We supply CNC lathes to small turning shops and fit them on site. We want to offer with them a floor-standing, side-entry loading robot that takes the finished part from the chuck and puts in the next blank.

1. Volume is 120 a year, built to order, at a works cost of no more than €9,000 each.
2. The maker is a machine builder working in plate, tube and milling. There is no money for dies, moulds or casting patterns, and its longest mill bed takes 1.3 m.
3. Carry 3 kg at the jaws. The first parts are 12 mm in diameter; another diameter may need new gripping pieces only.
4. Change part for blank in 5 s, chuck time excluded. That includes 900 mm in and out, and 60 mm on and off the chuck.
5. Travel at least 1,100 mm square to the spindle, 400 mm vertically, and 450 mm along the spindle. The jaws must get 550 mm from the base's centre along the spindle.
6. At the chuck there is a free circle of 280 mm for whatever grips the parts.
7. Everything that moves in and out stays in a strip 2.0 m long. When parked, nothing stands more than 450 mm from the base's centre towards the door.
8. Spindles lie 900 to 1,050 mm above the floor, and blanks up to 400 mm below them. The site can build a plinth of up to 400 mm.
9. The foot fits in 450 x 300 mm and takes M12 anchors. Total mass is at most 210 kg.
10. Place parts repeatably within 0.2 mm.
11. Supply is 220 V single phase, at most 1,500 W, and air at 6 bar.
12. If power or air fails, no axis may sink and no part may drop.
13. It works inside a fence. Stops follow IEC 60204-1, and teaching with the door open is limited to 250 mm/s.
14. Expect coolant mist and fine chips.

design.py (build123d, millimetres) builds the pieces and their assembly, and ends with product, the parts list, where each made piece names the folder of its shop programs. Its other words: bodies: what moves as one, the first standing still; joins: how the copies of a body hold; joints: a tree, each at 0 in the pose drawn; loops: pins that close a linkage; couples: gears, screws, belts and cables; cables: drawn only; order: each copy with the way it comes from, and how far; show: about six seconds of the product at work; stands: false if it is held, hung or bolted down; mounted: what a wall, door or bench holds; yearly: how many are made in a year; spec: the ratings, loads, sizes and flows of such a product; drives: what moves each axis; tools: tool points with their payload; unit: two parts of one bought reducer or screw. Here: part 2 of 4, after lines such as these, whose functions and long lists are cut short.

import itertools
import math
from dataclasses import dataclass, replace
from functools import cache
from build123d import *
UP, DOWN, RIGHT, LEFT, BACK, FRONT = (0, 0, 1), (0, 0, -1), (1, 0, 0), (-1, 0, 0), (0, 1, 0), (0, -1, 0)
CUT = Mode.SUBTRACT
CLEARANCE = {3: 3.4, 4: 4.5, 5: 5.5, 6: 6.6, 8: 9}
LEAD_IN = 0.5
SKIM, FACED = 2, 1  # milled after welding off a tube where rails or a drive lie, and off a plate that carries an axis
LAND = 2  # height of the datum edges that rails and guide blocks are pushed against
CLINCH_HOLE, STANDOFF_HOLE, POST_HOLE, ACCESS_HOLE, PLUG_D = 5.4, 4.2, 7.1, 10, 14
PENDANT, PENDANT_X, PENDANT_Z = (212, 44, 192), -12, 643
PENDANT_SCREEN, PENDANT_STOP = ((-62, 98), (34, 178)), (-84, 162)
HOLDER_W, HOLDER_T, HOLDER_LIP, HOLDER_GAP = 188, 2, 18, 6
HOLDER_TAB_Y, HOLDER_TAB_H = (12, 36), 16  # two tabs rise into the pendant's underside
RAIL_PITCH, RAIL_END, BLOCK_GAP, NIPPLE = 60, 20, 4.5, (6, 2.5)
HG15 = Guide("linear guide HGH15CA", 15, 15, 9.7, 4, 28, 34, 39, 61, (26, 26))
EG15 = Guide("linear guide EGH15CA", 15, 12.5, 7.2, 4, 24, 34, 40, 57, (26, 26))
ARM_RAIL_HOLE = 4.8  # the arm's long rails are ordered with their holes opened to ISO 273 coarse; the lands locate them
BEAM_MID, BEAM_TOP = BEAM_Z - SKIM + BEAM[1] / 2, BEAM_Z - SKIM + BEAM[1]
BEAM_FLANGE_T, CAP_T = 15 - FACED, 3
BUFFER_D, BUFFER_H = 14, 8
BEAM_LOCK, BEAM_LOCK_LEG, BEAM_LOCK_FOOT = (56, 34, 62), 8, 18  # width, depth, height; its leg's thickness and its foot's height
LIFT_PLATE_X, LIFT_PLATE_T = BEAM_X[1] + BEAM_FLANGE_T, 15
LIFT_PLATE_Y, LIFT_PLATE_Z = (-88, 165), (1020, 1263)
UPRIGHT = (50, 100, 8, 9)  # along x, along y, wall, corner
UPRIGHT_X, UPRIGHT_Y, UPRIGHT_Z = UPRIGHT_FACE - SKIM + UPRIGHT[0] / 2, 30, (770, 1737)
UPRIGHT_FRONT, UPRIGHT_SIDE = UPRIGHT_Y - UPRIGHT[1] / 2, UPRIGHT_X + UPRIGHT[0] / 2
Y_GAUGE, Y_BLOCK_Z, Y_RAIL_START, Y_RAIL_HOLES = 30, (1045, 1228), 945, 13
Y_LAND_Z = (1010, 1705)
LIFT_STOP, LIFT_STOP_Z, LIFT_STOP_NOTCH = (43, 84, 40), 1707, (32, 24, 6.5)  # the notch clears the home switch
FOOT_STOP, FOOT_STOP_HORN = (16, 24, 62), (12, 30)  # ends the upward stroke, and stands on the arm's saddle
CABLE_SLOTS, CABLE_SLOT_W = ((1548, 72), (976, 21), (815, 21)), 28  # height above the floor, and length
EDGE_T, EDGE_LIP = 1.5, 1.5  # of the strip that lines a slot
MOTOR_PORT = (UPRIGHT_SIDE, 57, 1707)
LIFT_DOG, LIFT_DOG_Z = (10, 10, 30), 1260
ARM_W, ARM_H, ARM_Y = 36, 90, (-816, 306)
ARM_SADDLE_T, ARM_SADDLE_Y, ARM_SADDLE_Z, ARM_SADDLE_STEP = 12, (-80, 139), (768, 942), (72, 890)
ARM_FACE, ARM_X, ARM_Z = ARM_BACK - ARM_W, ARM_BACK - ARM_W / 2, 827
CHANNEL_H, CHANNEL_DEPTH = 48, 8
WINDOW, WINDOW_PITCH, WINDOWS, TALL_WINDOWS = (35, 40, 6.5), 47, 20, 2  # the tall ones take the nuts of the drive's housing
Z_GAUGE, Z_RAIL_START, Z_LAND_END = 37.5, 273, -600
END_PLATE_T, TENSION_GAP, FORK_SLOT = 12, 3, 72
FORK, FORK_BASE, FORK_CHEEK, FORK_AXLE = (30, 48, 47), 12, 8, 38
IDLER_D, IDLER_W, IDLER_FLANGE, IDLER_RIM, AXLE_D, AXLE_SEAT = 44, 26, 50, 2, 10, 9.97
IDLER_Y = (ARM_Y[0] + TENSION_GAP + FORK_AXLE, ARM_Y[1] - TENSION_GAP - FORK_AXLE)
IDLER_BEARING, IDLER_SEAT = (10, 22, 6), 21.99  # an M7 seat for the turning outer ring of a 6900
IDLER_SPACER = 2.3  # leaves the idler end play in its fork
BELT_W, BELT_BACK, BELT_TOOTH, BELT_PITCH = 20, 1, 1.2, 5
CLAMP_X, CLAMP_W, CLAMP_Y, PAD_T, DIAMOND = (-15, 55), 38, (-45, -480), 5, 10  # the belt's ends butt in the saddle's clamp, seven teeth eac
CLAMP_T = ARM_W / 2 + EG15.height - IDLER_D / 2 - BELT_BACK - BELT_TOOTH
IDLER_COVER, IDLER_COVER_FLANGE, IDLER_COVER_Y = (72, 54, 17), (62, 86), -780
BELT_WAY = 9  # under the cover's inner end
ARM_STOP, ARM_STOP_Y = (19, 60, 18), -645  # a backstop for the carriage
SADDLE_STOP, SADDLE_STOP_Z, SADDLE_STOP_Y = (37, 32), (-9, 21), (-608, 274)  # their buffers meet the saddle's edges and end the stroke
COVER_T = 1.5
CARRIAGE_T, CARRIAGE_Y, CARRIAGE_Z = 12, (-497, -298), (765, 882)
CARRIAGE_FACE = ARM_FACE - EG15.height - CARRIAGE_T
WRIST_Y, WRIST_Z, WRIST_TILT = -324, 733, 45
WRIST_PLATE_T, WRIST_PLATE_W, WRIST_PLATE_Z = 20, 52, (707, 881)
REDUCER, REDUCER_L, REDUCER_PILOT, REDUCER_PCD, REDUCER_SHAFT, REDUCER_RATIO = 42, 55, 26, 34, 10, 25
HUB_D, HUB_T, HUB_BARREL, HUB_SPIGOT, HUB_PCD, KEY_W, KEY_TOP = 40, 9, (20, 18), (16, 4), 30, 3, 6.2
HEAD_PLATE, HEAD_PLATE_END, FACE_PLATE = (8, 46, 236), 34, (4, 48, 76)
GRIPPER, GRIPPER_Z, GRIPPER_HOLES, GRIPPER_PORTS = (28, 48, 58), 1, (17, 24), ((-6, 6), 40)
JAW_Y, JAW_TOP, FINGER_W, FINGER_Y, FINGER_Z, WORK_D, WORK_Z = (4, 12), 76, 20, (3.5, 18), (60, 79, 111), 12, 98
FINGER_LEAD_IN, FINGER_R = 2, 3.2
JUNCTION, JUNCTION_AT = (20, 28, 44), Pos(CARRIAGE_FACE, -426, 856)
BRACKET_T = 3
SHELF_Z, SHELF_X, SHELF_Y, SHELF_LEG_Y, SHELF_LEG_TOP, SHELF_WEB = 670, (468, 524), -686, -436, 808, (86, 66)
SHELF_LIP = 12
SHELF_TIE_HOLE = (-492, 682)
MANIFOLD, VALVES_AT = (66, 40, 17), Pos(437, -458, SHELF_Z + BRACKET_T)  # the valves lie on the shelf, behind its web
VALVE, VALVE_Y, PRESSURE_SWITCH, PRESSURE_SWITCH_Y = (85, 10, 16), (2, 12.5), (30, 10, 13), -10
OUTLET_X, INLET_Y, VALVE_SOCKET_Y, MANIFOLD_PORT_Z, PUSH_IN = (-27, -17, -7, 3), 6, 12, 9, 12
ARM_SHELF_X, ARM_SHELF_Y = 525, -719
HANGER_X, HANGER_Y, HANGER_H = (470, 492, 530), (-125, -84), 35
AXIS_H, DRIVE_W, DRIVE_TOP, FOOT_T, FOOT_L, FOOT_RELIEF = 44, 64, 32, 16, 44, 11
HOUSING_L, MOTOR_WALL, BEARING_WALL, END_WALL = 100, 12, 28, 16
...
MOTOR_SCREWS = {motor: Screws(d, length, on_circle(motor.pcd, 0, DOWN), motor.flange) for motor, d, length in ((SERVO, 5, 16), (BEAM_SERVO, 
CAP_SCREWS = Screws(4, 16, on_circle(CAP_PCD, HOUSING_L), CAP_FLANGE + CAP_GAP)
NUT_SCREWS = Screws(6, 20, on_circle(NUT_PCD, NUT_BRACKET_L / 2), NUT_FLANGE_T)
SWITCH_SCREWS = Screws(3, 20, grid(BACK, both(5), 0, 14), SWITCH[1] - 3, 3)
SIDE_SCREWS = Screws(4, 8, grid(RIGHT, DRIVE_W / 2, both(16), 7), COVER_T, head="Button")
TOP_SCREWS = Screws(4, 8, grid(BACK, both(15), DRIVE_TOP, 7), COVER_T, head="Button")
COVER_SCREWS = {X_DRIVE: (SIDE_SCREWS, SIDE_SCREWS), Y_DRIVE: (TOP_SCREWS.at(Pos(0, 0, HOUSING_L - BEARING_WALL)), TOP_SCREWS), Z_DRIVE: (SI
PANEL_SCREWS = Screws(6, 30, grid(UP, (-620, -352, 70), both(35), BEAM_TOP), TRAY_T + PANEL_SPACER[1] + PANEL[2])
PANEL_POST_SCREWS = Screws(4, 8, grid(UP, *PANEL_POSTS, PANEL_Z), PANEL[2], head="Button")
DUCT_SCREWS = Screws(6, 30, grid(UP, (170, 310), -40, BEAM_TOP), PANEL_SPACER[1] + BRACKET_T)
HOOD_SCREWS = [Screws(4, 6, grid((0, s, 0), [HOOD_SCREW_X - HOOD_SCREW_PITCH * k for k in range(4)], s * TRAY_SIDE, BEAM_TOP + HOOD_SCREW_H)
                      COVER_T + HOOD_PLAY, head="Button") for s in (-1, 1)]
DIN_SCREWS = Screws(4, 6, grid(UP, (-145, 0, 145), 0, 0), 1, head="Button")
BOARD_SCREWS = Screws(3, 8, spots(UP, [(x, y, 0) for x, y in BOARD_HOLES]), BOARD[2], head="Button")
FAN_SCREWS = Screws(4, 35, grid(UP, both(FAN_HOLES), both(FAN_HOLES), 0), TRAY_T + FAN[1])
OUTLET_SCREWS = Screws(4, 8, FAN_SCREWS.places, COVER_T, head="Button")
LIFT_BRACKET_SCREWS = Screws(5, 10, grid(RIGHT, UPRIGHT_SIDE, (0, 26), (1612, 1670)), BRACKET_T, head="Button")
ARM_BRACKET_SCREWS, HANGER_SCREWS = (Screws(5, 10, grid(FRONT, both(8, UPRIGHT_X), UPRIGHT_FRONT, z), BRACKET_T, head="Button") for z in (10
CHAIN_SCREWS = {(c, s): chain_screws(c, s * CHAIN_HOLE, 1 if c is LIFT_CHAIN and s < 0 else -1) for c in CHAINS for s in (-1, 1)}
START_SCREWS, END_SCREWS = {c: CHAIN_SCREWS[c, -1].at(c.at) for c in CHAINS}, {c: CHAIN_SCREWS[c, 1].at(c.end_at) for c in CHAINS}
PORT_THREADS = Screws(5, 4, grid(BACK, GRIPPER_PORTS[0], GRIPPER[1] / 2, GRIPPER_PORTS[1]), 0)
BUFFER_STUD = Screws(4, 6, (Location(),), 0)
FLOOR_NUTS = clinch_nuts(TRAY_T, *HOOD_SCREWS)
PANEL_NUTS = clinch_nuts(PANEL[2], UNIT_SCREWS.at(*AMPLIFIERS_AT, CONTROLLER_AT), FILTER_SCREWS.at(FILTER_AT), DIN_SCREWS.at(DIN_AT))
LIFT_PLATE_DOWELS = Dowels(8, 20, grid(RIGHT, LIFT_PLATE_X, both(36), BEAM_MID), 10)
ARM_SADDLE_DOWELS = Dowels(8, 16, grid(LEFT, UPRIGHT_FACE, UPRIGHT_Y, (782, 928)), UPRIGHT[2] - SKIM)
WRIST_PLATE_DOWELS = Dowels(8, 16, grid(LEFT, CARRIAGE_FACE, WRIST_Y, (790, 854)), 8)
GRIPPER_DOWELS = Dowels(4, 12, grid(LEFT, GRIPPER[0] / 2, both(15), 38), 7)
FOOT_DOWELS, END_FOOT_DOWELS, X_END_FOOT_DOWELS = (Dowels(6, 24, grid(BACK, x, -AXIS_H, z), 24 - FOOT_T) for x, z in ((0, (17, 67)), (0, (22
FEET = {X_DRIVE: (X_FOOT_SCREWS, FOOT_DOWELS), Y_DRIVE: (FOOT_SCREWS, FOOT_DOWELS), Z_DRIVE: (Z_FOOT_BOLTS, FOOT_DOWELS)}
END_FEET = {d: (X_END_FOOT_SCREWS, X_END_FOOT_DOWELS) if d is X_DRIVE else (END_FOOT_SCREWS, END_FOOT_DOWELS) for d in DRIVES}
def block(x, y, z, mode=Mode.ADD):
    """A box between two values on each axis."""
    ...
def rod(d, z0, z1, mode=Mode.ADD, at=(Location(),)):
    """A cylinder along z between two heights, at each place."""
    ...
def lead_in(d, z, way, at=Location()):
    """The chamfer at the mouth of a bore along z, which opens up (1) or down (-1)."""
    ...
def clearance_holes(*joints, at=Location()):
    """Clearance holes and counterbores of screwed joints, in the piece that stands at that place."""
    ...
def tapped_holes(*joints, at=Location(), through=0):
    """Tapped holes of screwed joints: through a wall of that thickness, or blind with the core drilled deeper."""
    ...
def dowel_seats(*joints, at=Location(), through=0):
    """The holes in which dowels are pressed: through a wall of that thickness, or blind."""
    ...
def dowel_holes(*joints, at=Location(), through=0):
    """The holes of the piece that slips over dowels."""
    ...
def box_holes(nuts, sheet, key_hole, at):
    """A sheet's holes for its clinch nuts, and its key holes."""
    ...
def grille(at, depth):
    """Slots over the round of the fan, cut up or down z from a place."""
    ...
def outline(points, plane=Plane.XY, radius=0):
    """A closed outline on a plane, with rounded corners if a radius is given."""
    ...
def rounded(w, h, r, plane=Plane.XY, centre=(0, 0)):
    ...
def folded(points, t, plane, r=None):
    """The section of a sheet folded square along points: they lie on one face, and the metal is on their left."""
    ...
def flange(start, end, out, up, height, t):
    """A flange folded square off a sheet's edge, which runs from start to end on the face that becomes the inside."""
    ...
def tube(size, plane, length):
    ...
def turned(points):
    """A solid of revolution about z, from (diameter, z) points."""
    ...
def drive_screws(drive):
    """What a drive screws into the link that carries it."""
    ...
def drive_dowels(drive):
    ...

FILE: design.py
def make_beam_lock():
    width, depth, height = BEAM_LOCK
    with BuildPart() as lock:
        block(both(width / 2), (0, depth), (0, BEAM_LOCK_FOOT))
        block(both(width / 2), (0, BEAM_LOCK_LEG), (0, height))
        clearance_holes(BEAM_LOCK_SCREWS, at=BEAM_LOCK_AT)
        tapped_holes(LOCK_SCREW_KEPT, at=BEAM_LOCK_AT)
        tapped_holes(LOCK_SCREW_SET, at=BEAM_LOCK_AT, through=BEAM_LOCK_LEG)
    return lock.part


# Ball screw drives
def drive_wall(z0, z1):
    """A wall across the screw, with its top corners broken for the cover's bend."""
    x, y = DRIVE_W / 2, DRIVE_TOP
    extrude(outline([(-x, FOOT_T - AXIS_H), (x, FOOT_T - AXIS_H), (x, y - 2), (x - 2, y), (2 - x, y), (-x, y - 2)], Plane.XY.offset(z0)), z1 - z0, dir=UP)


def drive_foot(length):
    """A foot as wide as the arm, so that the guide blocks pass under the walls."""
    block(both(ARM_W / 2), (-AXIS_H, FOOT_T - AXIS_H), (0, length))
    block(both(DRIVE_W / 2), (FOOT_RELIEF - AXIS_H, FOOT_T - AXIS_H), (0, length))


def drive_housing(drive):
    motor = drive.motor
    with BuildPart() as housing:
        drive_foot(HOUSING_L)
        if drive is X_DRIVE:
            block((-X_FOOT, 0), (-AXIS_H, FOOT_T - AXIS_H), (0, HOUSING_L))
        drive_wall(0, MOTOR_WALL)
        drive_wall(HOUSING_L - BEARING_WALL, HOUSING_L)
        if motor.frame > DRIVE_W:
            half = motor.frame / 2
            block(both(half), both(half), (0, MOTOR_WALL))
            block(both(half), (-half, FOOT_T - AXIS_H), (0, HOUSING_L))
        rod(motor.pilot, 0, 3.5, CUT)  # pilot of a 60 or 80 mm servo
        rod(motor.coupling + 4, 0, MOTOR_WALL, CUT)
        rod(BEARING_SHOULDER, HOUSING_L - BEARING_WALL, HOUSING_L, CUT)
        rod(SCREW_BEARING[1], SEAT_START, HOUSING_L, CUT)  # H7 for two 7002
        lead_in(motor.pilot, 0, -1)
        lead_in(SCREW_BEARING[1], HOUSING_L, 1)
        clearance_holes(FEET[drive][0])
        dowel_holes(FOOT_DOWELS, through=FOOT_T)
        tapped_holes(MOTOR_SCREWS[motor], through=0 if motor.frame > DRIVE_W else MOTOR_WALL)
        tapped_holes(CAP_SCREWS, COVER_SCREWS[drive][0])
    return housing.part


def make_beam_housing():
    return drive_housing(X_DRIVE)


def make_drive_housing():
    return drive_housing(Z_DRIVE)


def make_lift_housing():
    return drive_housing(Y_DRIVE)


def end_block(drive):
    screws, dowels = END_FEET[drive]
    with BuildPart() as end:
        if drive is X_DRIVE:
            block((-X_END_FOOT[0], DRIVE_W / 2), (-AXIS_H, FOOT_T - AXIS_H), (0, X_END_FOOT[1]))
        else:
            drive_foot(END_WALL + FOOT_L)
        drive_wall(0, END_WALL)
        rod(BEARING_SHOULDER, 0, END_WALL, CUT)
        rod(SCREW_BEARING[1], 0, SCREW_BEARING[2] + 1, CUT)  # H7; the 6002 floats here
        lead_in(SCREW_BEARING[1], 0, -1)
        clearance_holes(screws)
        dowel_holes(dowels, through=FOOT_T)
        tapped_holes(SIDE_SCREWS if drive is X_DRIVE else TOP_SCREWS)
    return end.part


def make_beam_end_block():
    return end_block(X_DRIVE)


def make_end_block():
    return end_block(Z_DRIVE)


def make_bearing_cap():
    spigot, bore = SCREW_BEARING[1] - 0.1, BEARING_SHOULDER
    with BuildPart() as cap:
        turned([(bore, -CAP_SPIGOT), (spigot - 2 * LEAD_IN, -CAP_SPIGOT), (spigot, LEAD_IN - CAP_SPIGOT), (spigot, 0), (CAP_D, 0),
                (CAP_D, CAP_FLANGE - LEAD_IN), (CAP_D - 2 * LEAD_IN, CAP_FLANGE), (bore, CAP_FLANGE)])
        clearance_holes(CAP_SCREWS, at=Pos(0, 0, HOUSING_L + CAP_GAP))
    return cap.part


def sleeve(bore, outside, length):
    with BuildPart() as ring:
        rod(outside, 0, length)
        rod(bore, 0, length, CUT)
    return ring.part


def make_bearing_spacer():
    return sleeve(JOURNAL_D + 0.1, SCREW_D, SPACER_L)


def nut_seat():
    """The bore and the tapped holes for a 20 mm ball nut with a DIN 69051 flange."""
    rod(NUT_D + NUT_FLOAT, -NUT_BRACKET_L / 2, NUT_BRACKET_L / 2, CUT)
    lead_in(NUT_D + NUT_FLOAT, NUT_BRACKET_L / 2, 1)
    tapped_holes(NUT_SCREWS)


def make_nut_post():
    foot, length = POST_FOOT
    with BuildPart() as post:
        block((-X_DRIVE.reach, NUT_BRACKET_W / 2), both(NUT_BRACKET_W / 2), both(NUT_BRACKET_L / 2))
        block((-X_DRIVE.reach, foot - X_DRIVE.reach), both(NUT_BRACKET_W / 2), both(length / 2))
        nut_seat()
        tapped_holes(POST_SCREWS, through=foot)
    return post.part


def nut_bracket(drive, screws):
    with BuildPart() as bracket:
        block((-drive.reach, NUT_BRACKET_W / 2), both(NUT_BRACKET_W / 2), both(NUT_BRACKET_L / 2))
        nut_seat()
        tapped_holes(screws)
    return bracket.part


def make_lift_nut_bracket():
    return nut_bracket(Y_DRIVE, Y_NUT_SCREWS)


def make_arm_nut_bracket():
    return nut_bracket(Z_DRIVE, Z_NUT_SCREWS)


def screw_cover(drive, points, z0, z1):
    """An angle over a drive's top and one side, screwed to its housing and its end block."""
    extrude(folded(points, COVER_T, Plane.XY.offset(z0)), z1 - z0, dir=UP)
    near, far = COVER_SCREWS[drive]
    clearance_holes(near, far.at(Pos(0, 0, drive.span)))


def make_beam_screw_cover():
    x, y, end = DRIVE_W / 2, DRIVE_TOP, X_COVER_Z[1]
    with BuildPart() as cover:
        screw_cover(X_DRIVE, [(X_COVER_LEG, y), (x, y), (x, 4 - AXIS_H)], *X_COVER_Z)
        flange((X_COVER_LEG, y, end), (x - 2 * COVER_T, y, end), UP, FRONT, y + AXIS_H - 4, COVER_T)
    return cover.part


def make_lift_screw_cover():
    x, y = DRIVE_W / 2, DRIVE_TOP
    with BuildPart() as cover:
        screw_cover(Y_DRIVE, [(-x, Y_COVER_LEG), (-x, y), (x, y)], MOTOR_WALL + 1, Y_DRIVE.span + END_WALL + FOOT_L)
    return cover.part


def make_arm_screw_cover():
    x, y = DRIVE_W / 2, DRIVE_TOP
    with BuildPart() as cover:
        screw_cover(Z_DRIVE, [(-x, y), (x, y), (x, Z_COVER_LEG)], 0, Z_COVER_END)
    return cover.part


# Lift
def make_lift_plate():
    height, edge = LIFT_PLATE_Z[1] - LIFT_PLATE_Z[0], UPRIGHT_Y - Y_GAUGE + HG15.width / 2 - LIFT_PLATE_Y[0]
    with BuildPart() as plate:
        block((0, LIFT_PLATE_T), (0, LIFT_PLATE_Y[1] - LIFT_PLATE_Y[0]), (0, height))
        block((0, LIFT_PLATE_T + LAND), (edge, edge + 10), (0, height))
        clearance_holes(LIFT_PLATE_SCREWS, Y_BLOCK_SCREWS, Y_NUT_SCREWS.at(Y_DRIVE.nut_at), at=LIFT_PLATE_AT)
        dowel_holes(LIFT_PLATE_DOWELS, at=LIFT_PLATE_AT, through=LIFT_PLATE_T)
        tapped_holes(SWITCH_SCREWS.at(HOME_SWITCH_AT), at=LIFT_PLATE_AT)
    return plate.part


def make_upright():
    (x, y), height = (UPRIGHT[0] / 2, UPRIGHT[1] / 2), UPRIGHT_Z[1] - UPRIGHT_Z[0]
    with BuildPart() as upright:
        tube(UPRIGHT, Plane.XY, height)
        block((-x, SKIM - x), both(y), (0, height), CUT)
        block(both(x), (y - SKIM, y), (0, height), CUT)
        block((-x, SKIM - x), both(Y_GAUGE - HG15.rail_w / 2), [z - UPRIGHT_Z[0] for z in Y_LAND_Z])  # left standing between the rails
        for z, length in CABLE_SLOTS:
            extrude(rounded(CABLE_SLOT_W, length, 5, Plane.XZ.offset(y), (0, z - UPRIGHT_Z[0])), UPRIGHT[2], dir=BACK, mode=CUT)
        tapped_holes(Y_RAIL_SCREWS, LIFT_STOP_SCREWS.at(LIFT_STOP_AT), FOOT_STOP_SCREWS.at(FOOT_STOP_AT), LIFT_DOG_SCREWS.at(LIFT_DOG_AT), ARM_SADDLE_SCREWS, *drive_screws(Y_DRIVE),
                     LIFT_BRACKET_SCREWS, ARM_BRACKET_SCREWS, HANGER_SCREWS, at=UPRIGHT_AT, through=UPRIGHT[2])
        dowel_seats(ARM_SADDLE_DOWELS, *drive_dowels(Y_DRIVE), at=UPRIGHT_AT, through=UPRIGHT[2])
        rod(MAINS_THREAD, 0, -UPRIGHT[2], CUT, [UPRIGHT_AT.inverse() * p for p in spots(RIGHT, [MOTOR_PORT])])
    return upright.part


def make_upright_cap():
    with BuildPart() as cap:
        extrude(rounded(UPRIGHT[0] - UPRIGHT[2], UPRIGHT[1] - UPRIGHT[2], UPRIGHT[3] - UPRIGHT[2] / 2), CAP_T)
    return cap.part


def make_lift_stop():
    (depth, width, height), (notch, notch_w, r) = LIFT_STOP, LIFT_STOP_NOTCH
    with BuildPart() as stop:
        block((-depth, 0), both(width / 2), (0, height))
        extrude(rounded(2 * notch, notch_w, r, centre=(-depth, 0)), height, mode=CUT)
        clearance_holes(LIFT_STOP_SCREWS)
        tapped_holes(BUFFER_STUD.at(*LIFT_BUFFERS_AT))
    return stop.part


def make_foot_stop():
    t, width, height = FOOT_STOP
    with BuildPart() as stop:
        block((-t, 0), both(width / 2), (0, height))
        block((-LIFT_STOP[0], 0), both(width / 2), FOOT_STOP_HORN)
        clearance_holes(FOOT_STOP_SCREWS)
        tapped_holes(BUFFER_STUD.at(FOOT_BUFFER_AT))
    return stop.part


def make_lift_dog():
    with BuildPart() as dog:
        block((-LIFT_DOG[0], 0), both(LIFT_DOG[1] / 2), both(LIFT_DOG[2] / 2))
        clearance_holes(LIFT_DOG_SCREWS)
    return dog.part


def make_arm_saddle():
    (y0, y1), (z0, z1), (step_y, step_z) = ARM_SADDLE_Y, ARM_SADDLE_Z, ARM_SADDLE_STEP
    corners = [(y0, z0), (y1, z0), (y1, step_z), (step_y, step_z), (step_y, z1), (y0, z1)]
    with BuildPart() as plate:
        extrude(outline([(y - y0, z - z0) for y, z in corners], Plane.YZ), ARM_SADDLE_T, dir=LEFT)
        fillet(plate.edges().filter_by(Axis.X).sort_by_distance((0, step_y - y0, step_z - z0))[0], 9)
        block((0, -ARM_SADDLE_T - LAND), (0, y1 - y0), (ARM_Z + Z_GAUGE + EG15.width / 2 - z0, step_z - z0))
        dowel_holes(ARM_SADDLE_DOWELS, at=ARM_SADDLE_AT, through=ARM_SADDLE_T)
        clearance_holes(ARM_SADDLE_SCREWS, SADDLE_BLOCK_SCREWS, Z_NUT_SCREWS.at(Z_DRIVE.nut_at), CLAMP_SCREWS.at(CLAMPS_AT[0]), at=ARM_SADDLE_AT)
    return plate.part


# Arm
def make_arm_body():
    edge, (width, height, r), (bolts, *screws) = Z_GAUGE - EG15.rail_w / 2, WINDOW, drive_screws(Z_DRIVE)
    with BuildPart() as arm:
        block(both(ARM_W / 2), ARM_Y, both(ARM_H / 2))
        block(both(ARM_W / 2 + LAND), (Z_LAND_END, Z_RAIL_START), both(edge))
        for s in (-1, 1):
            block((s * ARM_W, s * (ARM_W / 2 - CHANNEL_DEPTH)), ARM_Y, both(CHANNEL_H / 2), CUT)
        for y in ARM_Y:
            extrude(rounded(2 * FORK_SLOT, CHANNEL_H, r, Plane.YZ, (y, 0)), ARM_W, both=True, mode=CUT)
        with BuildSketch(Plane.YZ):
            for k in range(WINDOWS):
                with Locations((sum(ARM_Y) / 2 + WINDOW_PITCH * (k - (WINDOWS - 1) / 2), 0)):
                    RectangleRounded(width, CHANNEL_H if k < TALL_WINDOWS else height, r)
        extrude(amount=ARM_W, both=True, mode=CUT)
        tapped_holes(*Z_RAIL_SCREWS, END_PLATE_SCREWS.at(*ARM_ENDS_AT), IDLER_COVER_SCREWS.at(*IDLER_COVERS_AT), ARM_STOP_SCREWS.at(ARM_STOP_AT),
                     SADDLE_STOP_SCREWS.at(*SADDLE_STOPS_AT), *screws, ARM_SHELF_SCREWS, at=ARM_AT)
        clearance_holes(bolts, at=ARM_AT)
        dowel_seats(*drive_dowels(Z_DRIVE), at=ARM_AT)
    return arm.part


def make_arm_end_plate():
    with BuildPart() as plate:
        block(both(ARM_W / 2), (-END_PLATE_T, 0), both(ARM_H / 2))
        clearance_holes(END_PLATE_SCREWS, PULL_SCREWS)
        tapped_holes(PUSH_SCREWS, through=END_PLATE_T)  # two screws pull the fork to tension the belt, two push and lock it
    return plate.part


def make_idler_fork():
    width, length, height = FORK
    with BuildPart() as fork:
        block(both(width / 2), (0, length), both(height / 2))
        extrude(rounded(2 * length, height - 2 * FORK_CHEEK, 4.5, Plane.YZ, (FORK_BASE + length, 0)), width, both=True, mode=CUT)
        rod(AXLE_SEAT, -height / 2, height / 2, CUT, [Pos(0, FORK_AXLE)])  # reamed tight for an h6 pin, which slides through the bearings; the arm's slot shuts it in
        lead_in(AXLE_SEAT, height / 2, 1, Pos(0, FORK_AXLE))
        tapped_holes(PULL_SCREWS, at=Pos(0, TENSION_GAP, 0), through=FORK_BASE + 2)
    return fork.part


def make_idler():
    z, seat, depth = IDLER_W / 2, IDLER_SEAT, IDLER_BEARING[2]
    half = [(IDLER_D, z - IDLER_RIM), (IDLER_FLANGE, z - IDLER_RIM), (IDLER_FLANGE, z), (seat + 2 * LEAD_IN, z), (seat, z - LEAD_IN), (seat, z - depth), (IDLER_BEARING[1] - 3, z - depth)]
    with BuildPart() as idler:
        turned(half + [(d, -h) for d, h in half[::-1]])
    return idler.part


def make_idler_spacer():
    return sleeve(AXLE_D + 0.1, 13.5, IDLER_SPACER)


def make_idler_sleeve():
    return sleeve(AXLE_D + 0.1, 13.5, IDLER_W - 2 * IDLER_BEARING[2])


def make_belt_clamp():
    with BuildPart() as clamp:
        block(CLAMP_X, both(CLAMP_W / 2), (-BELT_TOOTH, CLAMP_T))
        for x in range(CLAMP_X[0], CLAMP_X[1] + 1, BELT_PITCH):
            block(both(1.4, x), both(CLAMP_W / 2), (-BELT_TOOTH, 0), CUT)  # gaps for T5 teeth
        clearance_holes(PAD_SCREWS)
        tapped_holes(CLAMP_SCREWS)
    return clamp.part


def make_clamp_pad():
    with BuildPart() as pad:
        extrude(rounded(CLAMP_X[1] - CLAMP_X[0], CLAMP_W, 2, centre=(sum(CLAMP_X) / 2, 0)), -PAD_T)
        tapped_holes(PAD_SCREWS, at=Pos(0, 0, -BELT_BACK - BELT_TOOTH), through=PAD_T)
    return pad.part


def make_idler_cover():
    (length, width, height), (foot, span) = IDLER_COVER, IDLER_COVER_FLANGE
    w, h = width / 2 - COVER_T, height - COVER_T
    with BuildPart() as cover:
        extrude(folded([(-span / 2, 0), (-w, 0), (-w, h), (w, h), (w, 0), (span / 2, 0)], COVER_T, Plane.YZ), foot / 2, both=True)
        for s, gap in ((-1, BELT_WAY), (1, 0.5)):
            x, y = s * (length / 2 - 2 * COVER_T), w - COVER_T - 0.5
            block((s * foot / 2, x), both(y), (h, height))
            flange((x, -y, h), (x, y, h), (s, 0, 0), DOWN, h - gap, COVER_T)
        clearance_holes(IDLER_COVER_SCREWS)
    return cover.part


def make_arm_stop():
    depth, length, height = ARM_STOP
    with BuildPart() as stop:
        block((-depth, 0), (-length, 0), both(height / 2))
        clearance_holes(ARM_STOP_SCREWS)
        tapped_holes(BUFFER_STUD.at(ARM_BUFFER_AT))
    return stop.part


def make_saddle_stop():
    depth, length = SADDLE_STOP
    with BuildPart() as stop:
        block((-depth, 0), (-length, 0), SADDLE_STOP_Z)
        clearance_holes(SADDLE_STOP_SCREWS)
        tapped_holes(BUFFER_STUD.at(SADDLE_BUFFER_AT))
    return stop.part

def make_arm_shelf():
    with BuildPart() as shelf:
        width, length = ARM_SHELF_X - ARM_FACE, ARM_SHELF_Y - ARM_SHELF_AT.position.Y
        extrude(rounded(width, length, 2, centre=(width / 2, length / 2)), BRACKET_T)
        clearance_holes(ARM_SHELF_SCREWS, START_SCREWS[ARM_CHAIN], at=ARM_SHELF_AT)
    return shelf.part


def make_chain_hanger():
    (wide, x0, x1), (tip, neck) = HANGER_X, [y - UPRIGHT_FRONT for y in HANGER_Y]
    with BuildPart() as hanger:
        extrude(folded([(tip, 0), (0, 0), (0, HANGER_H)], BRACKET_T, Plane.YZ.offset(x0)), x1 - x0, dir=RIGHT)
        block((wide, x1), (tip, neck), (0, BRACKET_T))
        clearance_holes(HANGER_SCREWS, START_SCREWS[TOOL_CHAIN], at=HANGER_AT)
    return hanger.part


# Carriage, wrist and head
def make_carriage_plate():
    with BuildPart() as plate:
        block((0, CARRIAGE_T), (0, CARRIAGE_Y[1] - CARRIAGE_Y[0]), (0, CARRIAGE_Z[1] - CARRIAGE_Z[0]))
        block((0, CARRIAGE_T + LAND), (0, CARRIAGE_Y[1] - CARRIAGE_Y[0]), (0, ARM_Z - Z_GAUGE - EG15.width / 2 - CARRIAGE_Z[0]))
        dowel_seats(WRIST_PLATE_DOWELS, at=CARRIAGE_AT, through=CARRIAGE_T)
        clearance_holes(CARRIAGE_BLOCK_SCREWS, CLAMP_SCREWS.at(CLAMPS_AT[1]), at=CARRIAGE_AT)
        tapped_holes(WRIST_PLATE_SCREWS, SHELF_SCREWS, JUNCTION_SCREWS.at(JUNCTION_AT), at=CARRIAGE_AT, through=CARRIAGE_T)
    return plate.part


def make_wrist_plate():
    with BuildPart() as plate:
        block(both(WRIST_PLATE_W / 2), [z - WRIST_Z for z in WRIST_PLATE_Z], (0, WRIST_PLATE_T))
        rod(HUB_BARREL[0] + 2, 0, WRIST_PLATE_T, CUT)
        rod(REDUCER_PILOT, 0, 3, CUT)  # pilot of a 42 mm planetary reducer
        lead_in(REDUCER_PILOT, 0, -1)
        clearance_holes(WRIST_PLATE_SCREWS.at(WRIST_AT.inverse()), REDUCER_SCREWS)
        dowel_holes(WRIST_PLATE_DOWELS, at=WRIST_AT)
    return plate.part


def make_wrist_hub():
    (barrel, length), (spigot, depth), c = HUB_BARREL, HUB_SPIGOT, 2 * LEAD_IN
    with BuildPart() as hub:
        turned([(REDUCER_SHAFT, -depth), (spigot - 0.05 - c, -depth), (spigot - 0.05, LEAD_IN - depth), (spigot - 0.05, 0), (HUB_D, 0), (HUB_D, HUB_T), (barrel, HUB_T),
                (barrel, HUB_T + length - LEAD_IN), (barrel - c, HUB_T + length), (REDUCER_SHAFT, HUB_T + length)])
        block((0, KEY_TOP + 0.2), both(KEY_W / 2), (-depth, HUB_T + length), CUT)  # DIN 6885 keyway
        rod(4, 0, HUB_D / 2, CUT, spots(RIGHT, [(0, 0, HUB_T / 2)]))
        tapped_holes(HUB_SCREWS, through=HUB_T)
    return hub.part


def make_head_plate():
    t, width, length = HEAD_PLATE
    half = [(width / 2, 40), (HEAD_PLATE_END / 2, 52), (HEAD_PLATE_END / 2, length / 2 - 12), (5, length / 2)]
    side = [(y, -z) for y, z in half[::-1]] + half
    with BuildPart() as plate:
        extrude(outline(side + [(-y, z) for y, z in side[::-1]], Plane.YZ), t, dir=RIGHT)
        rod(HUB_SPIGOT[0], 0, t, CUT, spots(RIGHT, [(0, 0, 0)]))
        clearance_holes(HUB_SCREWS.at(HUB_AT), at=HEAD_AT)
        tapped_holes(GRIPPER_SCREWS.at(*GRIPPERS_AT), at=HEAD_AT, through=t)
        dowel_seats(GRIPPER_DOWELS.at(*GRIPPERS_AT), at=HEAD_AT, through=t)
    return plate.part


def make_face_plate():
    with BuildPart() as plate:
        extrude(rounded(*FACE_PLATE[1:], 2, Plane.YZ), -FACE_PLATE[0])
        clearance_holes(GRIPPER_SCREWS.at(*GRIPPERS_AT), at=HEAD_AT * Pos(-GRIPPER[0], 0, 0))
    return plate.part


def make_finger():
    """A change part. Its 90 degree vee centres a 12 mm blank, and takes 11 to 14 mm from above."""
    (inner, outer), (root, neck, tip), vee = FINGER_Y, FINGER_Z, WORK_D / math.sqrt(2)
    face = [(inner + FINGER_LEAD_IN, tip), (inner, tip - FINGER_LEAD_IN), (inner, WORK_Z + vee - inner), (vee, WORK_Z), (inner, WORK_Z - vee + inner), (inner, neck)]
    with BuildPart() as finger:
        extrude(outline([(JAW_Y[1], root), (outer, root), (outer, tip), *face, (JAW_Y[1], neck)], Plane.YZ), FINGER_W / 2, both=True)
        fillet([finger.edges().filter_by(Axis.X).sort_by_distance((0, y, z))[0] for y, z in ((JAW_Y[1], neck), (vee, WORK_Z))], FINGER_R)
        clearance_holes(FINGER_SCREWS)
    return finger.part


def make_tool_shelf():
    (x0, x1), leg = [x - CARRIAGE_FACE for x in SHELF_X], SHELF_LEG_Y - CARRIAGE_Y[0]
    with BuildPart() as shelf:
        extrude(folded([(-BRACKET_T, SHELF_LEG_TOP - SHELF_Z), (-BRACKET_T, 0), (x1, 0)], BRACKET_T, Plane.XZ), leg, dir=BACK)
        block((x0, x1), (SHELF_Y - CARRIAGE_Y[0], 0), (0, BRACKET_T))
        flange((x1, SHELF_Y - CARRIAGE_Y[0], BRACKET_T), (x1, leg, BRACKET_T), RIGHT, UP, SHELF_LIP, BRACKET_T)
        rod(CLEARANCE[3], 0, BRACKET_T, CUT, [SHELF_AT.inverse() * p for p in grid(LEFT, CARRIAGE_FACE, *SHELF_TIE_HOLE)])  # for a cable tie
        clearance_holes(SHELF_SCREWS, END_SCREWS[TOOL_CHAIN], at=SHELF_AT)
        tapped_holes(TOOL_PLUG_SCREWS.at(TOOL_PLUG_AT), VALVE_SCREWS.at(VALVES_AT), at=SHELF_AT, through=BRACKET_T)
    return shelf.part


def make_shelf_web():
    with BuildPart() as web:
        extrude(outline([(BRACKET_T, 0), (SHELF_WEB[0], 0), (SHELF_WEB[0], 2), (2, SHELF_WEB[1]), (0, SHELF_WEB[1]), (0, BRACKET_T)], Plane.XZ), BRACKET_T, dir=BACK)
    return web.part


# Control box and cable ways
def make_box_floor():
    half, y = (HOOD_X[1] - HOOD_X[0]) / 2 - TRAY_INSET, TRAY_SIDE
    with BuildPart() as tray:
        extrude(folded([(-y, TRAY_LIP), (-y, 0), (y, 0), (y, TRAY_LIP)], TRAY_T, Plane.YZ), half, both=True)
        for s in (-1, 1):
            x, side = s * (half - 2 * TRAY_T), y - 3 * TRAY_T
            block((x, s * half), both(side + 1), (0, TRAY_T), CUT)
            flange((x, -side, TRAY_T), (x, side, TRAY_T), (s, 0, 0), UP, TRAY_END_LIP, TRAY_T)
        grille(BOX_AT.inverse() * AIR_FILTERS_AT[0], TRAY_T)
        rod(CONDUIT_THREAD + 0.5, 0, TRAY_T, CUT, [BOX_AT.inverse() * Pos(CONDUIT_INLET)])
        rod(GROMMET_D, 0, TRAY_T, CUT, [BOX_AT.inverse() * at for at in (GROMMET_AT, STUDS_AT["Beam"])])
        rod(POST_HOLE, 0, BEAM_TOP - PANEL_Z, CUT, PANEL_POST_SCREWS.at(BOX_AT.inverse()).places)  # for M4 clinch standoffs
        clearance_holes(PANEL_SCREWS, FAN_SCREWS.at(AIR_FILTERS_AT[0]), at=BOX_AT)
        box_holes(FLOOR_NUTS, TRAY_T, ACCESS_HOLE, BOX_AT)
    return tray.part


def make_box_panel():
    with BuildPart() as panel:
        extrude(rounded(*PANEL[:2], 5), -PANEL[2])
        clearance_holes(PANEL_SCREWS, PANEL_POST_SCREWS, at=PANEL_AT)
        box_holes(PANEL_NUTS, PANEL[2], PLUG_D + 3, PANEL_AT)
        rod(STANDOFF_HOLE, 0, -PANEL[2], CUT, BOARD_SCREWS.at(PANEL_AT.inverse() * BOARD_AT).places)  # for M3 clinch standoffs
    return panel.part


def make_box_spacer():
    return sleeve(CLEARANCE[6], *PANEL_SPACER)


def make_io_board():
    with BuildPart() as board:
        extrude(rounded(*BOARD[:2], 2), BOARD[2])
        rod(3.2, 0, BOARD[2], CUT, BOARD_SCREWS.places)
    return board.part


def make_hood():
    y, z = HOOD_W / 2 - COVER_T, HOOD_H - COVER_T
    with BuildPart() as hood:
        extrude(folded([(-y, 0), (-y, z), (y, z), (y, 0)], COVER_T, Plane.YZ, HOOD_R - COVER_T), (HOOD_X[1] - HOOD_X[0]) / 2, both=True)
        clearance_holes(*HOOD_SCREWS, at=BOX_AT)
    return hood.part


def hood_end(duct):
    """An end wall of the hood, with a notch where the duct passes, or else with the air outlet"""
    y, outlet = HOOD_W / 2 - COVER_T, Pos(-HOOD_X[0], 0, -BEAM_TOP) * AIR_FILTERS_AT[1]
    with BuildPart() as wall:
        with BuildSketch(Plane.YZ) as sketch:
            Rectangle(2 * y, HOOD_H - COVER_T, align=(Align.CENTER, Align.MIN))
            fillet(sketch.vertices().group_by(Axis.Y)[-1], HOOD_R - COVER_T)
        extrude(amount=COVER_T)
        if duct:
            block((0, COVER_T), (DUCT_Y[0] - DUCT_PLAY, DUCT_Y[1] + DUCT_PLAY), (0, DUCT_Z + DUCT_H + DUCT_PLAY - BEAM_TOP), CUT)
        else:
            grille(outlet, COVER_T)
            clearance_holes(OUTLET_SCREWS.at(outlet))
    return wall.part


def make_hood_end():
    return hood_end(False)


def make_hood_duct_end():
    return hood_end(True)


def make_cable_duct():
    (y0, y1), length = DUCT_Y, DUCT_X[1] - DUCT_X[0]
    post, low, high = DUCT_POST[0] - DUCT_X[0], DUCT_POST[1] - DUCT_Z, DUCT_POST[2] - DUCT_Z
    with BuildPart() as duct:
        extrude(folded([(y0, DUCT_H), (y0, 0), (y1, 0), (y1, DUCT_H)], BRACKET_T, Plane.YZ), length, dir=RIGHT)
        block((post, length), (y0, y0 + BRACKET_T), (DUCT_H, high))
        flange((length, y0 + BRACKET_T, low), (length, y0 + BRACKET_T, high), RIGHT, BACK, y1 - y0 - 2 * BRACKET_T, BRACKET_T)
        clearance_holes(DUCT_SCREWS, START_SCREWS[LIFT_CHAIN], at=DUCT_AT)
    return duct.part


def make_lift_chain_bracket():
    corners = [Vector(0, y - LIFT_BRACKET[-1][0], z - LIFT_BRACKET[-1][1]) for y, z in LIFT_BRACKET]
    with BuildPart() as bracket:
        extrude(outline([(p.Y, p.Z) for p in corners], Plane.YZ), BRACKET_T, dir=RIGHT)
        for a, b in itertools.pairwise(corners[2:5]):
            way = (b - a).normalized()
            flange(a + way * 0.5, b - way * 0.5, way.cross(Vector(RIGHT)), LEFT, LIFT_BRACKET_LIP - BRACKET_T, BRACKET_T)
        clearance_holes(LIFT_BRACKET_SCREWS, END_SCREWS[LIFT_CHAIN], at=LIFT_BRACKET_AT)
    return bracket.part


def make_arm_chain_bracket():
    with BuildPart() as bracket:
        extrude(folded([(ARM_BRACKET_Y - UPRIGHT_FRONT + 1, 0), (0, 0), (0, ARM_BRACKET_H)], BRACKET_T, Plane.YZ), ARM_BRACKET_X[1] - ARM_BRACKET_X[0], dir=RIGHT)
        clearance_holes(ARM_BRACKET_SCREWS, END_SCREWS[ARM_CHAIN], at=ARM_BRACKET_AT)
    return bracket.part


# Bought parts, to their catalogue sizes
def socket(across, top, depth):
    with BuildSketch(Plane.XY.offset(top)) as key:
        RegularPolygon(across / 2, 6, major_radius=False)
    extrude(key.sketch, -depth, mode=CUT)


def hexagon(across, z0, z1):
    with BuildSketch(Plane.XY.offset(z0)) as nut:
        RegularPolygon(across / 2, 6, major_radius=False)
    extrude(nut.sketch, z1 - z0)


def make_screw(head, d, length):
    with BuildPart() as screw:
        if head == "Cap":
            across, key = {3: (5.5, 2.5), 4: (7, 3), 5: (8.5, 4), 6: (10, 5), 8: (13, 6), 16: (24, 14)}[d]
            height, crown = d, [(across, 0.9 * d), (0.9 * across, d)]
        else:
            across, height, key = 1.9 * d, 0.55 * d, {3: 2, 4: 2.5, 5: 3}[d]
            crown = [(across, 0.08 * d), (0.8 * across, 0.33 * d), (0.45 * across, height)]
        turned([(0, -length), (d, -length), (d, 0), (across, 0), *crown, (0, height)])
        socket(key, height, 0.55 * height)
    return screw.part


def make_set_screw():
    with BuildPart() as screw:
        rod(4, 0, -12)
        socket(2, 0, 2.5)
    return screw.part


def make_clinch_nut():
    with BuildPart() as nut:
        turned([(4, -0.9), (CLINCH_HOLE, -0.9), (CLINCH_HOLE, 0), (7.9, 0), (7.9, 2), (4, 2)])
    return nut.part


def make_earth_stud():
    with BuildPart() as stud:
        rod(5, 0, 12)
        rod(6.5, 0, 3)
        rod(10, 3, 4)
        block((4, 10), both(2), (3, 5))
        hexagon(8, 4, 9)
    return stud.part


def make_rail(guide, holes, more=0):
    length, w, h = rail_length(holes, more), guide.rail_w / 2, guide.rail_h
    side = [(w, 0), (w, 0.25 * h), (w - 2, 0.4 * h), (w - 2, 0.55 * h), (w, 0.7 * h), (w, h - 1), (w - 1, h)]
    with BuildPart() as rail:
        extrude(outline(side + [(-y, z) for y, z in side[::-1]], Plane.YZ), length, dir=RIGHT)
        clearance_holes(rail_screws(guide, holes))
        if guide is EG15:
            rod(ARM_RAIL_HOLE, 0, guide.rail_seat, CUT, rail_screws(guide, holes).places)
    return rail.part


def astride(guide, x, inset):
    """A length of a guide block, with the groove in which the rail runs."""
    w, h = guide.rail_w / 2 + 0.05, guide.rail_h
    side = [(w, 0), (w, 0.25 * h), (w - 1.9, 0.4 * h), (w - 1.9, 0.55 * h), (w, 0.7 * h), (w, h + 0.05)]
    block(x, both(guide.width / 2 - inset), (BLOCK_GAP, guide.height - inset))
    extrude(outline(side + [(-y, z) for y, z in side[::-1]], Plane.YZ), guide.length, both=True, mode=CUT)


def make_block(guide):
    with BuildPart() as runner:
        astride(guide, both(guide.body / 2), 0)
        tapped_holes(block_screws(guide, 0), through=5.5)
    return runner.part


def make_seal(guide):
    with BuildPart() as seal:
        astride(guide, (guide.body / 2, guide.length / 2), 0.5)
    return seal.part


def make_nipple(guide):
    """The flush grease nipple on one end of a block."""
    (d, height), at = NIPPLE, grid(RIGHT, guide.length / 2, 0, (guide.rail_h + guide.height) / 2)
    with BuildPart() as nipple:
        rod(d, 0, height, at=at)
        rod(d / 3, 1, height, CUT, at)
    return nipple.part


def make_servo(servo):
    half, corner, screws = servo.frame / 2, servo.pcd / math.sqrt(8), MOTOR_SCREWS.get(servo, WRIST_MOTOR_SCREWS)
    relief = corner + 9.5 - screws.d
    with BuildPart() as case:
        extrude(rounded(servo.frame, servo.frame, 2), -servo.length)
        for x, y in itertools.product((-1, 1), repeat=2):
            extrude(rounded(20, 20, 4, Plane.XY.offset(-servo.flange), (x * relief, y * relief)), servo.length, dir=DOWN, mode=CUT)
        rod(servo.pilot - 0.02, 0, 3)
        rod(servo.shaft + 0.2, 3, 10 - servo.length, CUT)
        block(both(8), (half, half + 10), (-45, -25))  # keyed power plug
        clearance_holes(screws)
    return case.part


def make_encoder(servo):
    half = servo.frame / 2 - 2
    with BuildPart() as cap:
        block(both(half), both(half), (-servo.length, -servo.length - ENCODER_L))
        chamfer(cap.edges().filter_by(Axis.Z), 0.55 * half)
        block(both(0.4 * half), (half, half + 12), (-servo.length - 2, -servo.length - ENCODER_L))  # keyed encoder plug
    return cap.part


def make_servo_shaft(servo):
    with BuildPart() as shaft:
        rod(servo.shaft, 10.1 - servo.length, servo.shaft_l)
    return shaft.part


def make_ball_screw(drive):
    end, tight = drive.span + SCREW_BEARING[2] + 3, JOURNAL_D + 0.01  # k5 under the 6002
    with BuildPart() as screw:
        turned([(0, DRIVE_END[0]), (DRIVE_END_D - 1, DRIVE_END[0]), (DRIVE_END_D, DRIVE_END[0] + 0.5), (DRIVE_END_D, DRIVE_END[1]), (JOURNAL_D, DRIVE_END[1]),
                (JOURNAL_D, SEAT_END), (SCREW_D, SEAT_END), (SCREW_D, drive.span), (tight, drive.span), (tight, end - 0.5), (JOURNAL_D - 1, end), (0, end)])
    return screw.part


def make_ball_nut():
    face = NUT_BRACKET_L / 2
    with BuildPart() as nut:
        rod(NUT_FLANGE, face, face + NUT_FLANGE_T)
        block(both(NUT_FLANGE), both(NUT_FLATS / 2), (0, NUT_L), Mode.INTERSECT)
        rod(NUT_D, face - NUT_L, face)
        rod(SCREW_D + 0.1, -NUT_L, NUT_L, CUT)
        clearance_holes(NUT_SCREWS)
    return nut.part


def make_rings(size):
    bore, outside, width = size
    split = bore + 0.32 * (outside - bore)
    return sleeve(bore, split, width), sleeve(split + 0.1, outside, width)


def make_locknut():
    with BuildPart() as nut:
        hexagon(22, 0, LOCKNUT_L)
        rod(JOURNAL_D, 0, LOCKNUT_L, CUT)
    return nut.part


def make_coupling(motor):
    (z0, z1), hub, d = COUPLING_Z, 16, motor.coupling
    with BuildPart() as coupling:
        turned([(motor.shaft, z0), (d, z0), (d, z0 + hub), (d - 6, z0 + hub), (d - 6, z1 - hub), (d, z1 - hub),
                (d, z1), (DRIVE_END_D, z1), (DRIVE_END_D, z1 - hub), (motor.shaft, z1 - hub)])
    return coupling.part


def make_switch():
    with BuildPart() as switch:
        block(both(SWITCH[0] / 2), (0, SWITCH[1]), (-SWITCH_NOSE, SWITCH[2] - SWITCH_NOSE))
        clearance_holes(SWITCH_SCREWS)
    return switch.part


def make_buffer():
    with BuildPart() as buffer:
        turned([(0, -BUFFER_STUD.length), (4, -BUFFER_STUD.length), (4, 0), (BUFFER_D, 0), (BUFFER_D, BUFFER_H - 2), (BUFFER_D - 4, BUFFER_H), (0, BUFFER_H)])
    return buffer.part


def make_pin(d, length):
    c = d / 10
    with BuildPart() as pin:
        turned([(0, 0), (d - 2 * c, 0), (d, c), (d, length - c), (d - 2 * c, length), (0, length)])
    return pin.part


def make_nut():
    with BuildPart() as nut:
        hexagon(10, 0, 5.2)
        rod(6, 0, 5.2, CUT)
    return nut.part


def make_belt():
    """An open T5 belt with its teeth outward, round both idlers; drawn without the butt in the saddle's clamp"""
    run, root = IDLER_Y[1] - IDLER_Y[0], IDLER_D / 2 + BELT_BACK
    tooth, half = [(root, -1.3), (root + BELT_TOOTH, -0.9), (root + BELT_TOOTH, 0.9), (root, 1.3)], int(run / 2 / BELT_PITCH)
    side = [Pos(0, BELT_PITCH * k) for k in range(-half, half + 1)] + [Pos(0, run / 2) * Rot(0, 0, 180 * k / 14) for k in range(1, 14)]
    points = [(at * Pos(p)).position for at in side for p in tooth]
    with BuildPart() as belt:
        with BuildSketch():
            Polygon(*[(s * p.X, s * p.Y) for s in (1, -1) for p in points], align=None)
            SlotCenterToCenter(run, IDLER_D, rotation=90, mode=CUT)
        extrude(amount=BELT_W)
    return belt.part


def link_half(chain, outer, pin, tail):
    """A link's outer or inner side plates: round about the pin at x = pin, and cut square at x = tail."""
    r, y = chain.height / 2, chain.width / 2 - (0 if outer else LINK_WALL)
    sides = grid(BACK, pin, 0, 0)
    for s in (-1, 1):
        rod(chain.height, s * y, s * (y - LINK_WALL + 0.1), at=sides)
        block((pin, tail), (s * y, s * (y - LINK_WALL + 0.1)), both(r))
        if outer:
            rod(0.4 * chain.height + 0.2, s * y, s * (y - LINK_WALL), CUT, sides)
        else:
            rod(0.4 * chain.height, s * y, s * (y + LINK_WALL - 0.5), at=sides)


def make_link(chain):
    r, y, middle = chain.height / 2, chain.width / 2, LINK_PITCH / 2
    bar = middle - r * math.tan(math.asin(middle / chain.radius) + 0.06) - 0.5
    relief = 2 * math.hypot(r, middle - bar) - 0.2
    with BuildPart() as link:
        for s in (-1, 1):
            block(both(bar, middle), (s * y, s * (y - 2 * LINK_WALL)), both(r))
        block(both(bar, middle), both(y), (r, r - LINK_BAR))
        block((1.5, LINK_PITCH - 1.5), both(y - 2 * LINK_WALL), (-r, LINK_BAR - r))
        block(both(1.5, middle), both(y), (-r, 1.2 - r), CUT)
        for s in (-1, 1):
            rod(relief, s * (y - LINK_WALL + 0.1), s * (y - 2 * LINK_WALL), CUT, grid(BACK, 0, 0, 0))
            rod(relief, s * y, s * (y - LINK_WALL - 0.1), CUT, grid(BACK, LINK_PITCH, 0, 0))
        link_half(chain, True, 0, middle - bar + 1)
        link_half(chain, False, LINK_PITCH, middle + bar - 1)
    return link.part


def make_chain_end(chain, s):
    """The bracket at a chain's first (-1) or last (1) pin."""
    r, y, x = chain.height / 2, chain.width / 2, (s * (chain.height / 2 + 6), s * CHAIN_END)
    with BuildPart() as end:
        block(x, both(y), both(r))
        block(x, both(y - CHEEK), both(r - LINK_BAR), CUT)
        link_half(chain, s > 0, 0, x[0])
        tapped_holes(CHAIN_SCREWS[chain, s], through=11)  # brass inserts in the plastic ones
    return end.part


def make_reducer():
    with BuildPart() as case:
        rod(REDUCER, 0, -REDUCER_L)
        extrude(rounded(REDUCER, REDUCER, 4), -10)
        extrude(rounded(REDUCER, REDUCER, 2, Plane.XY.offset(-REDUCER_L)), 18)
        rod(REDUCER_PILOT - 0.02, 0, 2)
        rod(18.2, 2, -REDUCER_L, CUT)
        rod(WRIST_SERVO.pilot, -REDUCER_L, 3.5 - REDUCER_L, CUT)
        tapped_holes(REDUCER_SCREWS, WRIST_MOTOR_SCREWS.at(Pos(0, 0, -REDUCER_L)), through=8)
    return case.part


def make_reducer_input():
    with BuildPart() as sun:
        rod(18, 5 - REDUCER_L, 30 - REDUCER_L)
        rod(WRIST_SERVO.shaft, -REDUCER_L, 26 - REDUCER_L, CUT)
    return sun.part


def make_reducer_output():
    with BuildPart() as shaft:
        rod(18, 30.5 - REDUCER_L, 4)
        rod(REDUCER_SHAFT - 0.02, 0, 30)
        block((0, KEY_TOP), both(KEY_W / 2 - 0.01), (9, 29))
    return shaft.part


def make_gripper():
    depth, width, height = GRIPPER
    with BuildPart() as body:
        block(both(depth / 2), both(width / 2), (0, height))
        chamfer(body.edges().filter_by(Axis.Z), 1.5)
        block(both(9), both(width), (height - 12, height - 3), CUT)
        block(both(6.1), both(width), (height - 12, height), CUT)
        tapped_holes(PORT_THREADS, through=5)  # M5 air ports
        rod(4, 0, height - 14, CUT, [Pos(9, 1.5 - width / 2)])  # groove for the magnetic switch
        clearance_holes(GRIPPER_SCREWS)
        dowel_holes(GRIPPER_DOWELS)
    return body.part


def make_jaw():
    top = GRIPPER[2]
    with BuildPart() as jaw:
        block(both(8.95), (2, 20), (top - 7, top - 3.05))
        block((0.5, 8.95), (-14, 20), (top - 11.95, top - 7.2))
        block((0.5, 8.95), (2, 20), (top - 8, top - 6))
        block(both(6), JAW_Y, (top - 4, JAW_TOP))
        block(both(6), (JAW_Y[0], FINGER_Y[1]), (top - 4, FINGER_Z[0]))  # the finger stands square on this ledge
        tapped_holes(FINGER_SCREWS, through=JAW_Y[1] - JAW_Y[0])
    return jaw.part


def make_fitting():
    with BuildPart() as fitting:
        rod(5, -4, 0)
        hexagon(8, 0, 4)
        rod(8, 4, 9)
        rod(9.5, -5, 18, at=grid(RIGHT, 0, 0, 9.5))
        rod(4, -1, 18, CUT, grid(RIGHT, 0, 0, 9.5))
        rod(2, -4, 9.5, CUT)
    return fitting.part


def make_junction_box():
    depth, width, height = JUNCTION
    with BuildPart() as box:
        block((-depth, 0), both(width / 2), both(height / 2))
        block((-depth, 2 - depth), both(0.5), both(height), CUT)
        clearance_holes(JUNCTION_SCREWS)
    return box.part


def make_valves():
    length, width, height = MANIFOLD
    with BuildPart() as valves:
        block(both(length / 2), both(width / 2), (0, height))
        for size, y in ((PRESSURE_SWITCH, PRESSURE_SWITCH_Y), *((VALVE, y) for y in VALVE_Y)):
            block(both(size[0] / 2), both(size[1] / 2, y), (height, height + size[2]))
        rod(6, 0, -PUSH_IN, CUT, grid(RIGHT, length / 2, INLET_Y, MANIFOLD_PORT_Z))  # push-in ports for 6 and 4 mm tube
        rod(4, 0, -PUSH_IN, CUT, grid(BACK, OUTLET_X, width / 2, MANIFOLD_PORT_Z))
        clearance_holes(VALVE_SCREWS)
    return valves.part


def make_tool_plug():
    with BuildPart() as plug:
        block(both(26.5), both(8), (0, TOOL_PLUG_SCREWS.grip))
        rod(38, -20, 24, at=grid(BACK, 0, 0, 19))
        rod(28, -20, 24, CUT, grid(BACK, 0, 0, 19))
        clearance_holes(TOOL_PLUG_SCREWS)
    return plug.part


def make_gland(thread, bore, length, height):
    with BuildPart() as gland:
        rod(thread, -length, 0)
        hexagon(thread + 3, 0, 4)
        turned([(0, 4), (thread + 5, 4), (thread + 5, height - 5), (thread, height), (0, height)])
        rod(bore, -length, height, CUT)
    return gland.part


def make_panel_socket(thread, pins, pin_d):
    shell = make_gland(thread, thread - 5, 8, thread + 5)
    with BuildPart() as inlet:
        add(shell)
        rod(thread - 5, -8, 10)
        rod(pin_d, 10, thread, at=PolarLocations(thread / 4, pins).local_locations)
    return inlet.part


def make_edge_strip(length):
    wall = UPRIGHT[2]
    with BuildPart() as strip:
        for z in (-EDGE_T, wall):
            extrude(rounded(CABLE_SLOT_W + 2 * EDGE_LIP, length + 2 * EDGE_LIP, 5 + EDGE_LIP, Plane.XY.offset(z)), EDGE_T, dir=UP)
        extrude(rounded(CABLE_SLOT_W, length, 5), wall, dir=UP)
        extrude(rounded(CABLE_SLOT_W - 2 * EDGE_T, length - 2 * EDGE_T, 5 - EDGE_T), 2 * wall, both=True, mode=CUT)
    return strip.part


def make_duct_grommet():
    y = DUCT_Y[0] + BRACKET_T, DUCT_Y[1] - BRACKET_T
    with BuildPart() as grommet:
        block(both(DUCT_GROMMET / 2), y, (BRACKET_T, DUCT_H + 5))
        block(both(COVER_T / 2), y, (DUCT_H + DUCT_PLAY, DUCT_H + 5), CUT)  # the hood's end wall sits in this groove
        for d, lead_y, z in ((*HOME_LEAD, 0), *((d, LIFT_CHAIN.at.position.Y + LANE * k, -LAYER * layer) for d, k, layer in DUCT_LEADS.values())):
            rod(d, -DUCT_GROMMET, DUCT_GROMMET, CUT, [frame((0, lead_y, DUCT_LEAD_Z + z), UP, RIGHT)])  # its lips close round each lead
    return grommet.part


def make_gland_nut():
    with BuildPart() as nut:
        hexagon(CONDUIT_THREAD + 8, 0, 6)
        rod(CONDUIT_THREAD, 0, 6, CUT)
    return nut.part


def make_grommet():
    with BuildPart() as grommet:
        rod(GROMMET_D + 5, -2, TRAY_T + 2)
        rod(GROMMET_D + 6, 0, TRAY_T, CUT)
        rod(GROMMET_D, 0, TRAY_T)
        for d, x, y in GROMMET_LEADS.values():
            rod(d, -2, TRAY_T + 2, CUT, [Pos(x, y)])
    return grommet.part

def make_regulator():
    with BuildPart() as unit:
        block(both(34), (0, 4), both(10))
        block(both(20), (0, 48), both(18))
        rod(34, -90, -18, at=[Pos(0, 27)])
        rod(28, 18, 52, at=[Pos(0, 27)])
        rod(38, 48, 66, at=grid(BACK, 0, 0, 0))
        rod(6, -20, 20, CUT, grid(RIGHT, 0, 35, 0))  # push-in ports for 6 mm tube
        clearance_holes(REGULATOR_SCREWS)
    return unit.part


def make_pendant():
    (width, depth, height), (x, z) = PENDANT, PENDANT_SCREEN
    with BuildPart() as case:
        block(both(width / 2), (0, depth), (0, height))
        fillet(case.edges().filter_by(Axis.Y).group_by(Axis.Z)[-1], 14)
        block(x, (depth - 2, depth), z, CUT)
        for port in ((25, 57), (69, 89)):
            block((6 - width / 2, 14 - width / 2), (0, 3), port, CUT)  # sunk data ports
        for s in (-1, 1):  # pockets for the holder's tabs
            block((s * HOLDER_W / 2, s * (HOLDER_W / 2 + 2 * HOLDER_T + 1)), (HOLDER_TAB_Y[0] - HOLDER_GAP - 1, HOLDER_TAB_Y[1] - HOLDER_GAP + 1), (0, HOLDER_TAB_H + 1), CUT)
        rod(22, depth, depth + 14, at=grid(BACK, PENDANT_STOP[0], 0, PENDANT_STOP[1]))  # stop button
        rod(34, depth + 14, depth + 24, at=grid(BACK, PENDANT_STOP[0], 0, PENDANT_STOP[1]))
    return case.part


def make_pendant_screen():
    with BuildPart() as screen:
        block(PENDANT_SCREEN[0], (PENDANT[1] - 2, PENDANT[1]), PENDANT_SCREEN[1])
    return screen.part


def make_enabling_switch():
    with BuildPart() as switch:
        extrude(rounded(14, 70, 5, Plane.YZ.offset(PENDANT[0] / 2), (PENDANT[1] / 2, PENDANT[2] / 2)), 3, dir=RIGHT)
    return switch.part


def make_knob(d, height):
    with BuildPart() as knob:
        turned([(0, 0), (d, 0), (d, height - 2), (d - 4, height), (0, height)])
    return knob.part


def make_book_unit(size, screws):
    """A drive, controller or filter that stands on the panel by two tabs, with its plugs on top."""
    width, depth, height = size
    with BuildPart() as unit:
        block(both(width / 2), both(depth / 2 + 14), (0, screws.grip))
        block(both(width / 2), both(depth / 2), (0, height - 10))
        for y in (-0.3, 0, 0.3):
            block(both(8), both(0.11 * depth, y * depth), (0, height))
        for k in range(-3, 4):
            block((width / 2 - 6, width / 2), both(depth / 40, k * depth / 9), (10, height - 20), CUT)
        clearance_holes(screws)
    return unit.part


def make_din_rail():
    """EN 60715 top-hat rail, 35 x 7.5."""
    with BuildPart() as rail:
        extrude(folded([(-17.5, 6.5), (-13.5, 6.5), (-13.5, 0), (13.5, 0), (13.5, 6.5), (17.5, 6.5)], 1, Plane.YZ, 0.8), DIN_L / 2, both=True)
        clearance_holes(DIN_SCREWS)
    return rail.part


def make_din_unit(name):
    _, width, depth, height = DIN_UNITS[name]
    with BuildPart() as unit:
        block(both(width / 2), both(depth / 2), (4, 0.7 * height))
        block(both(width / 2), both(depth / 2 - 14), (4, height))
        block(both(width), both(17.5), (6.5, 7.5), CUT)
        block(both(width), both(15.5), (0, 7), CUT)
    return unit.part


def make_fan():
    with BuildPart() as fan:
        extrude(rounded(FAN[0], FAN[0], 4), FAN[1])
        rod(FAN[0] - 4, 0, FAN[1], CUT)
        rod(32, 2, FAN[1])
        block(both(FAN[0] / 2), both(2), (FAN[1] - 3, FAN[1]))
        block(both(2), both(FAN[0] / 2), (FAN[1] - 3, FAN[1]))
        clearance_holes(FAN_SCREWS, at=Pos(0, 0, TRAY_T))
    return fan.part


def make_air_filter():
    side, depth = AIR_FILTER
    with BuildPart() as case:
        extrude(rounded(side, side, 5), -depth)
        rod(FILTER_GASKET[1], 0, -1, CUT)
        rod(FILTER_GASKET[0], 0, -1)
        rod(MAT[0], 0, -MAT[1], CUT)
        grille(Location(), -depth)
        tapped_holes(FAN_SCREWS, through=MAT[1])
    return case.part


def make_filter_mat():
    with BuildPart() as mat:
        rod(MAT[0], 0, -MAT[1])
    return mat.part


def make_floor_seal():
    with BuildPart() as strip:
        block((0, FLOOR_SEAL), both(HOOD_W / 2 - COVER_T), (0, DUCT_Z - BEAM_TOP - TRAY_T))
    return strip.part
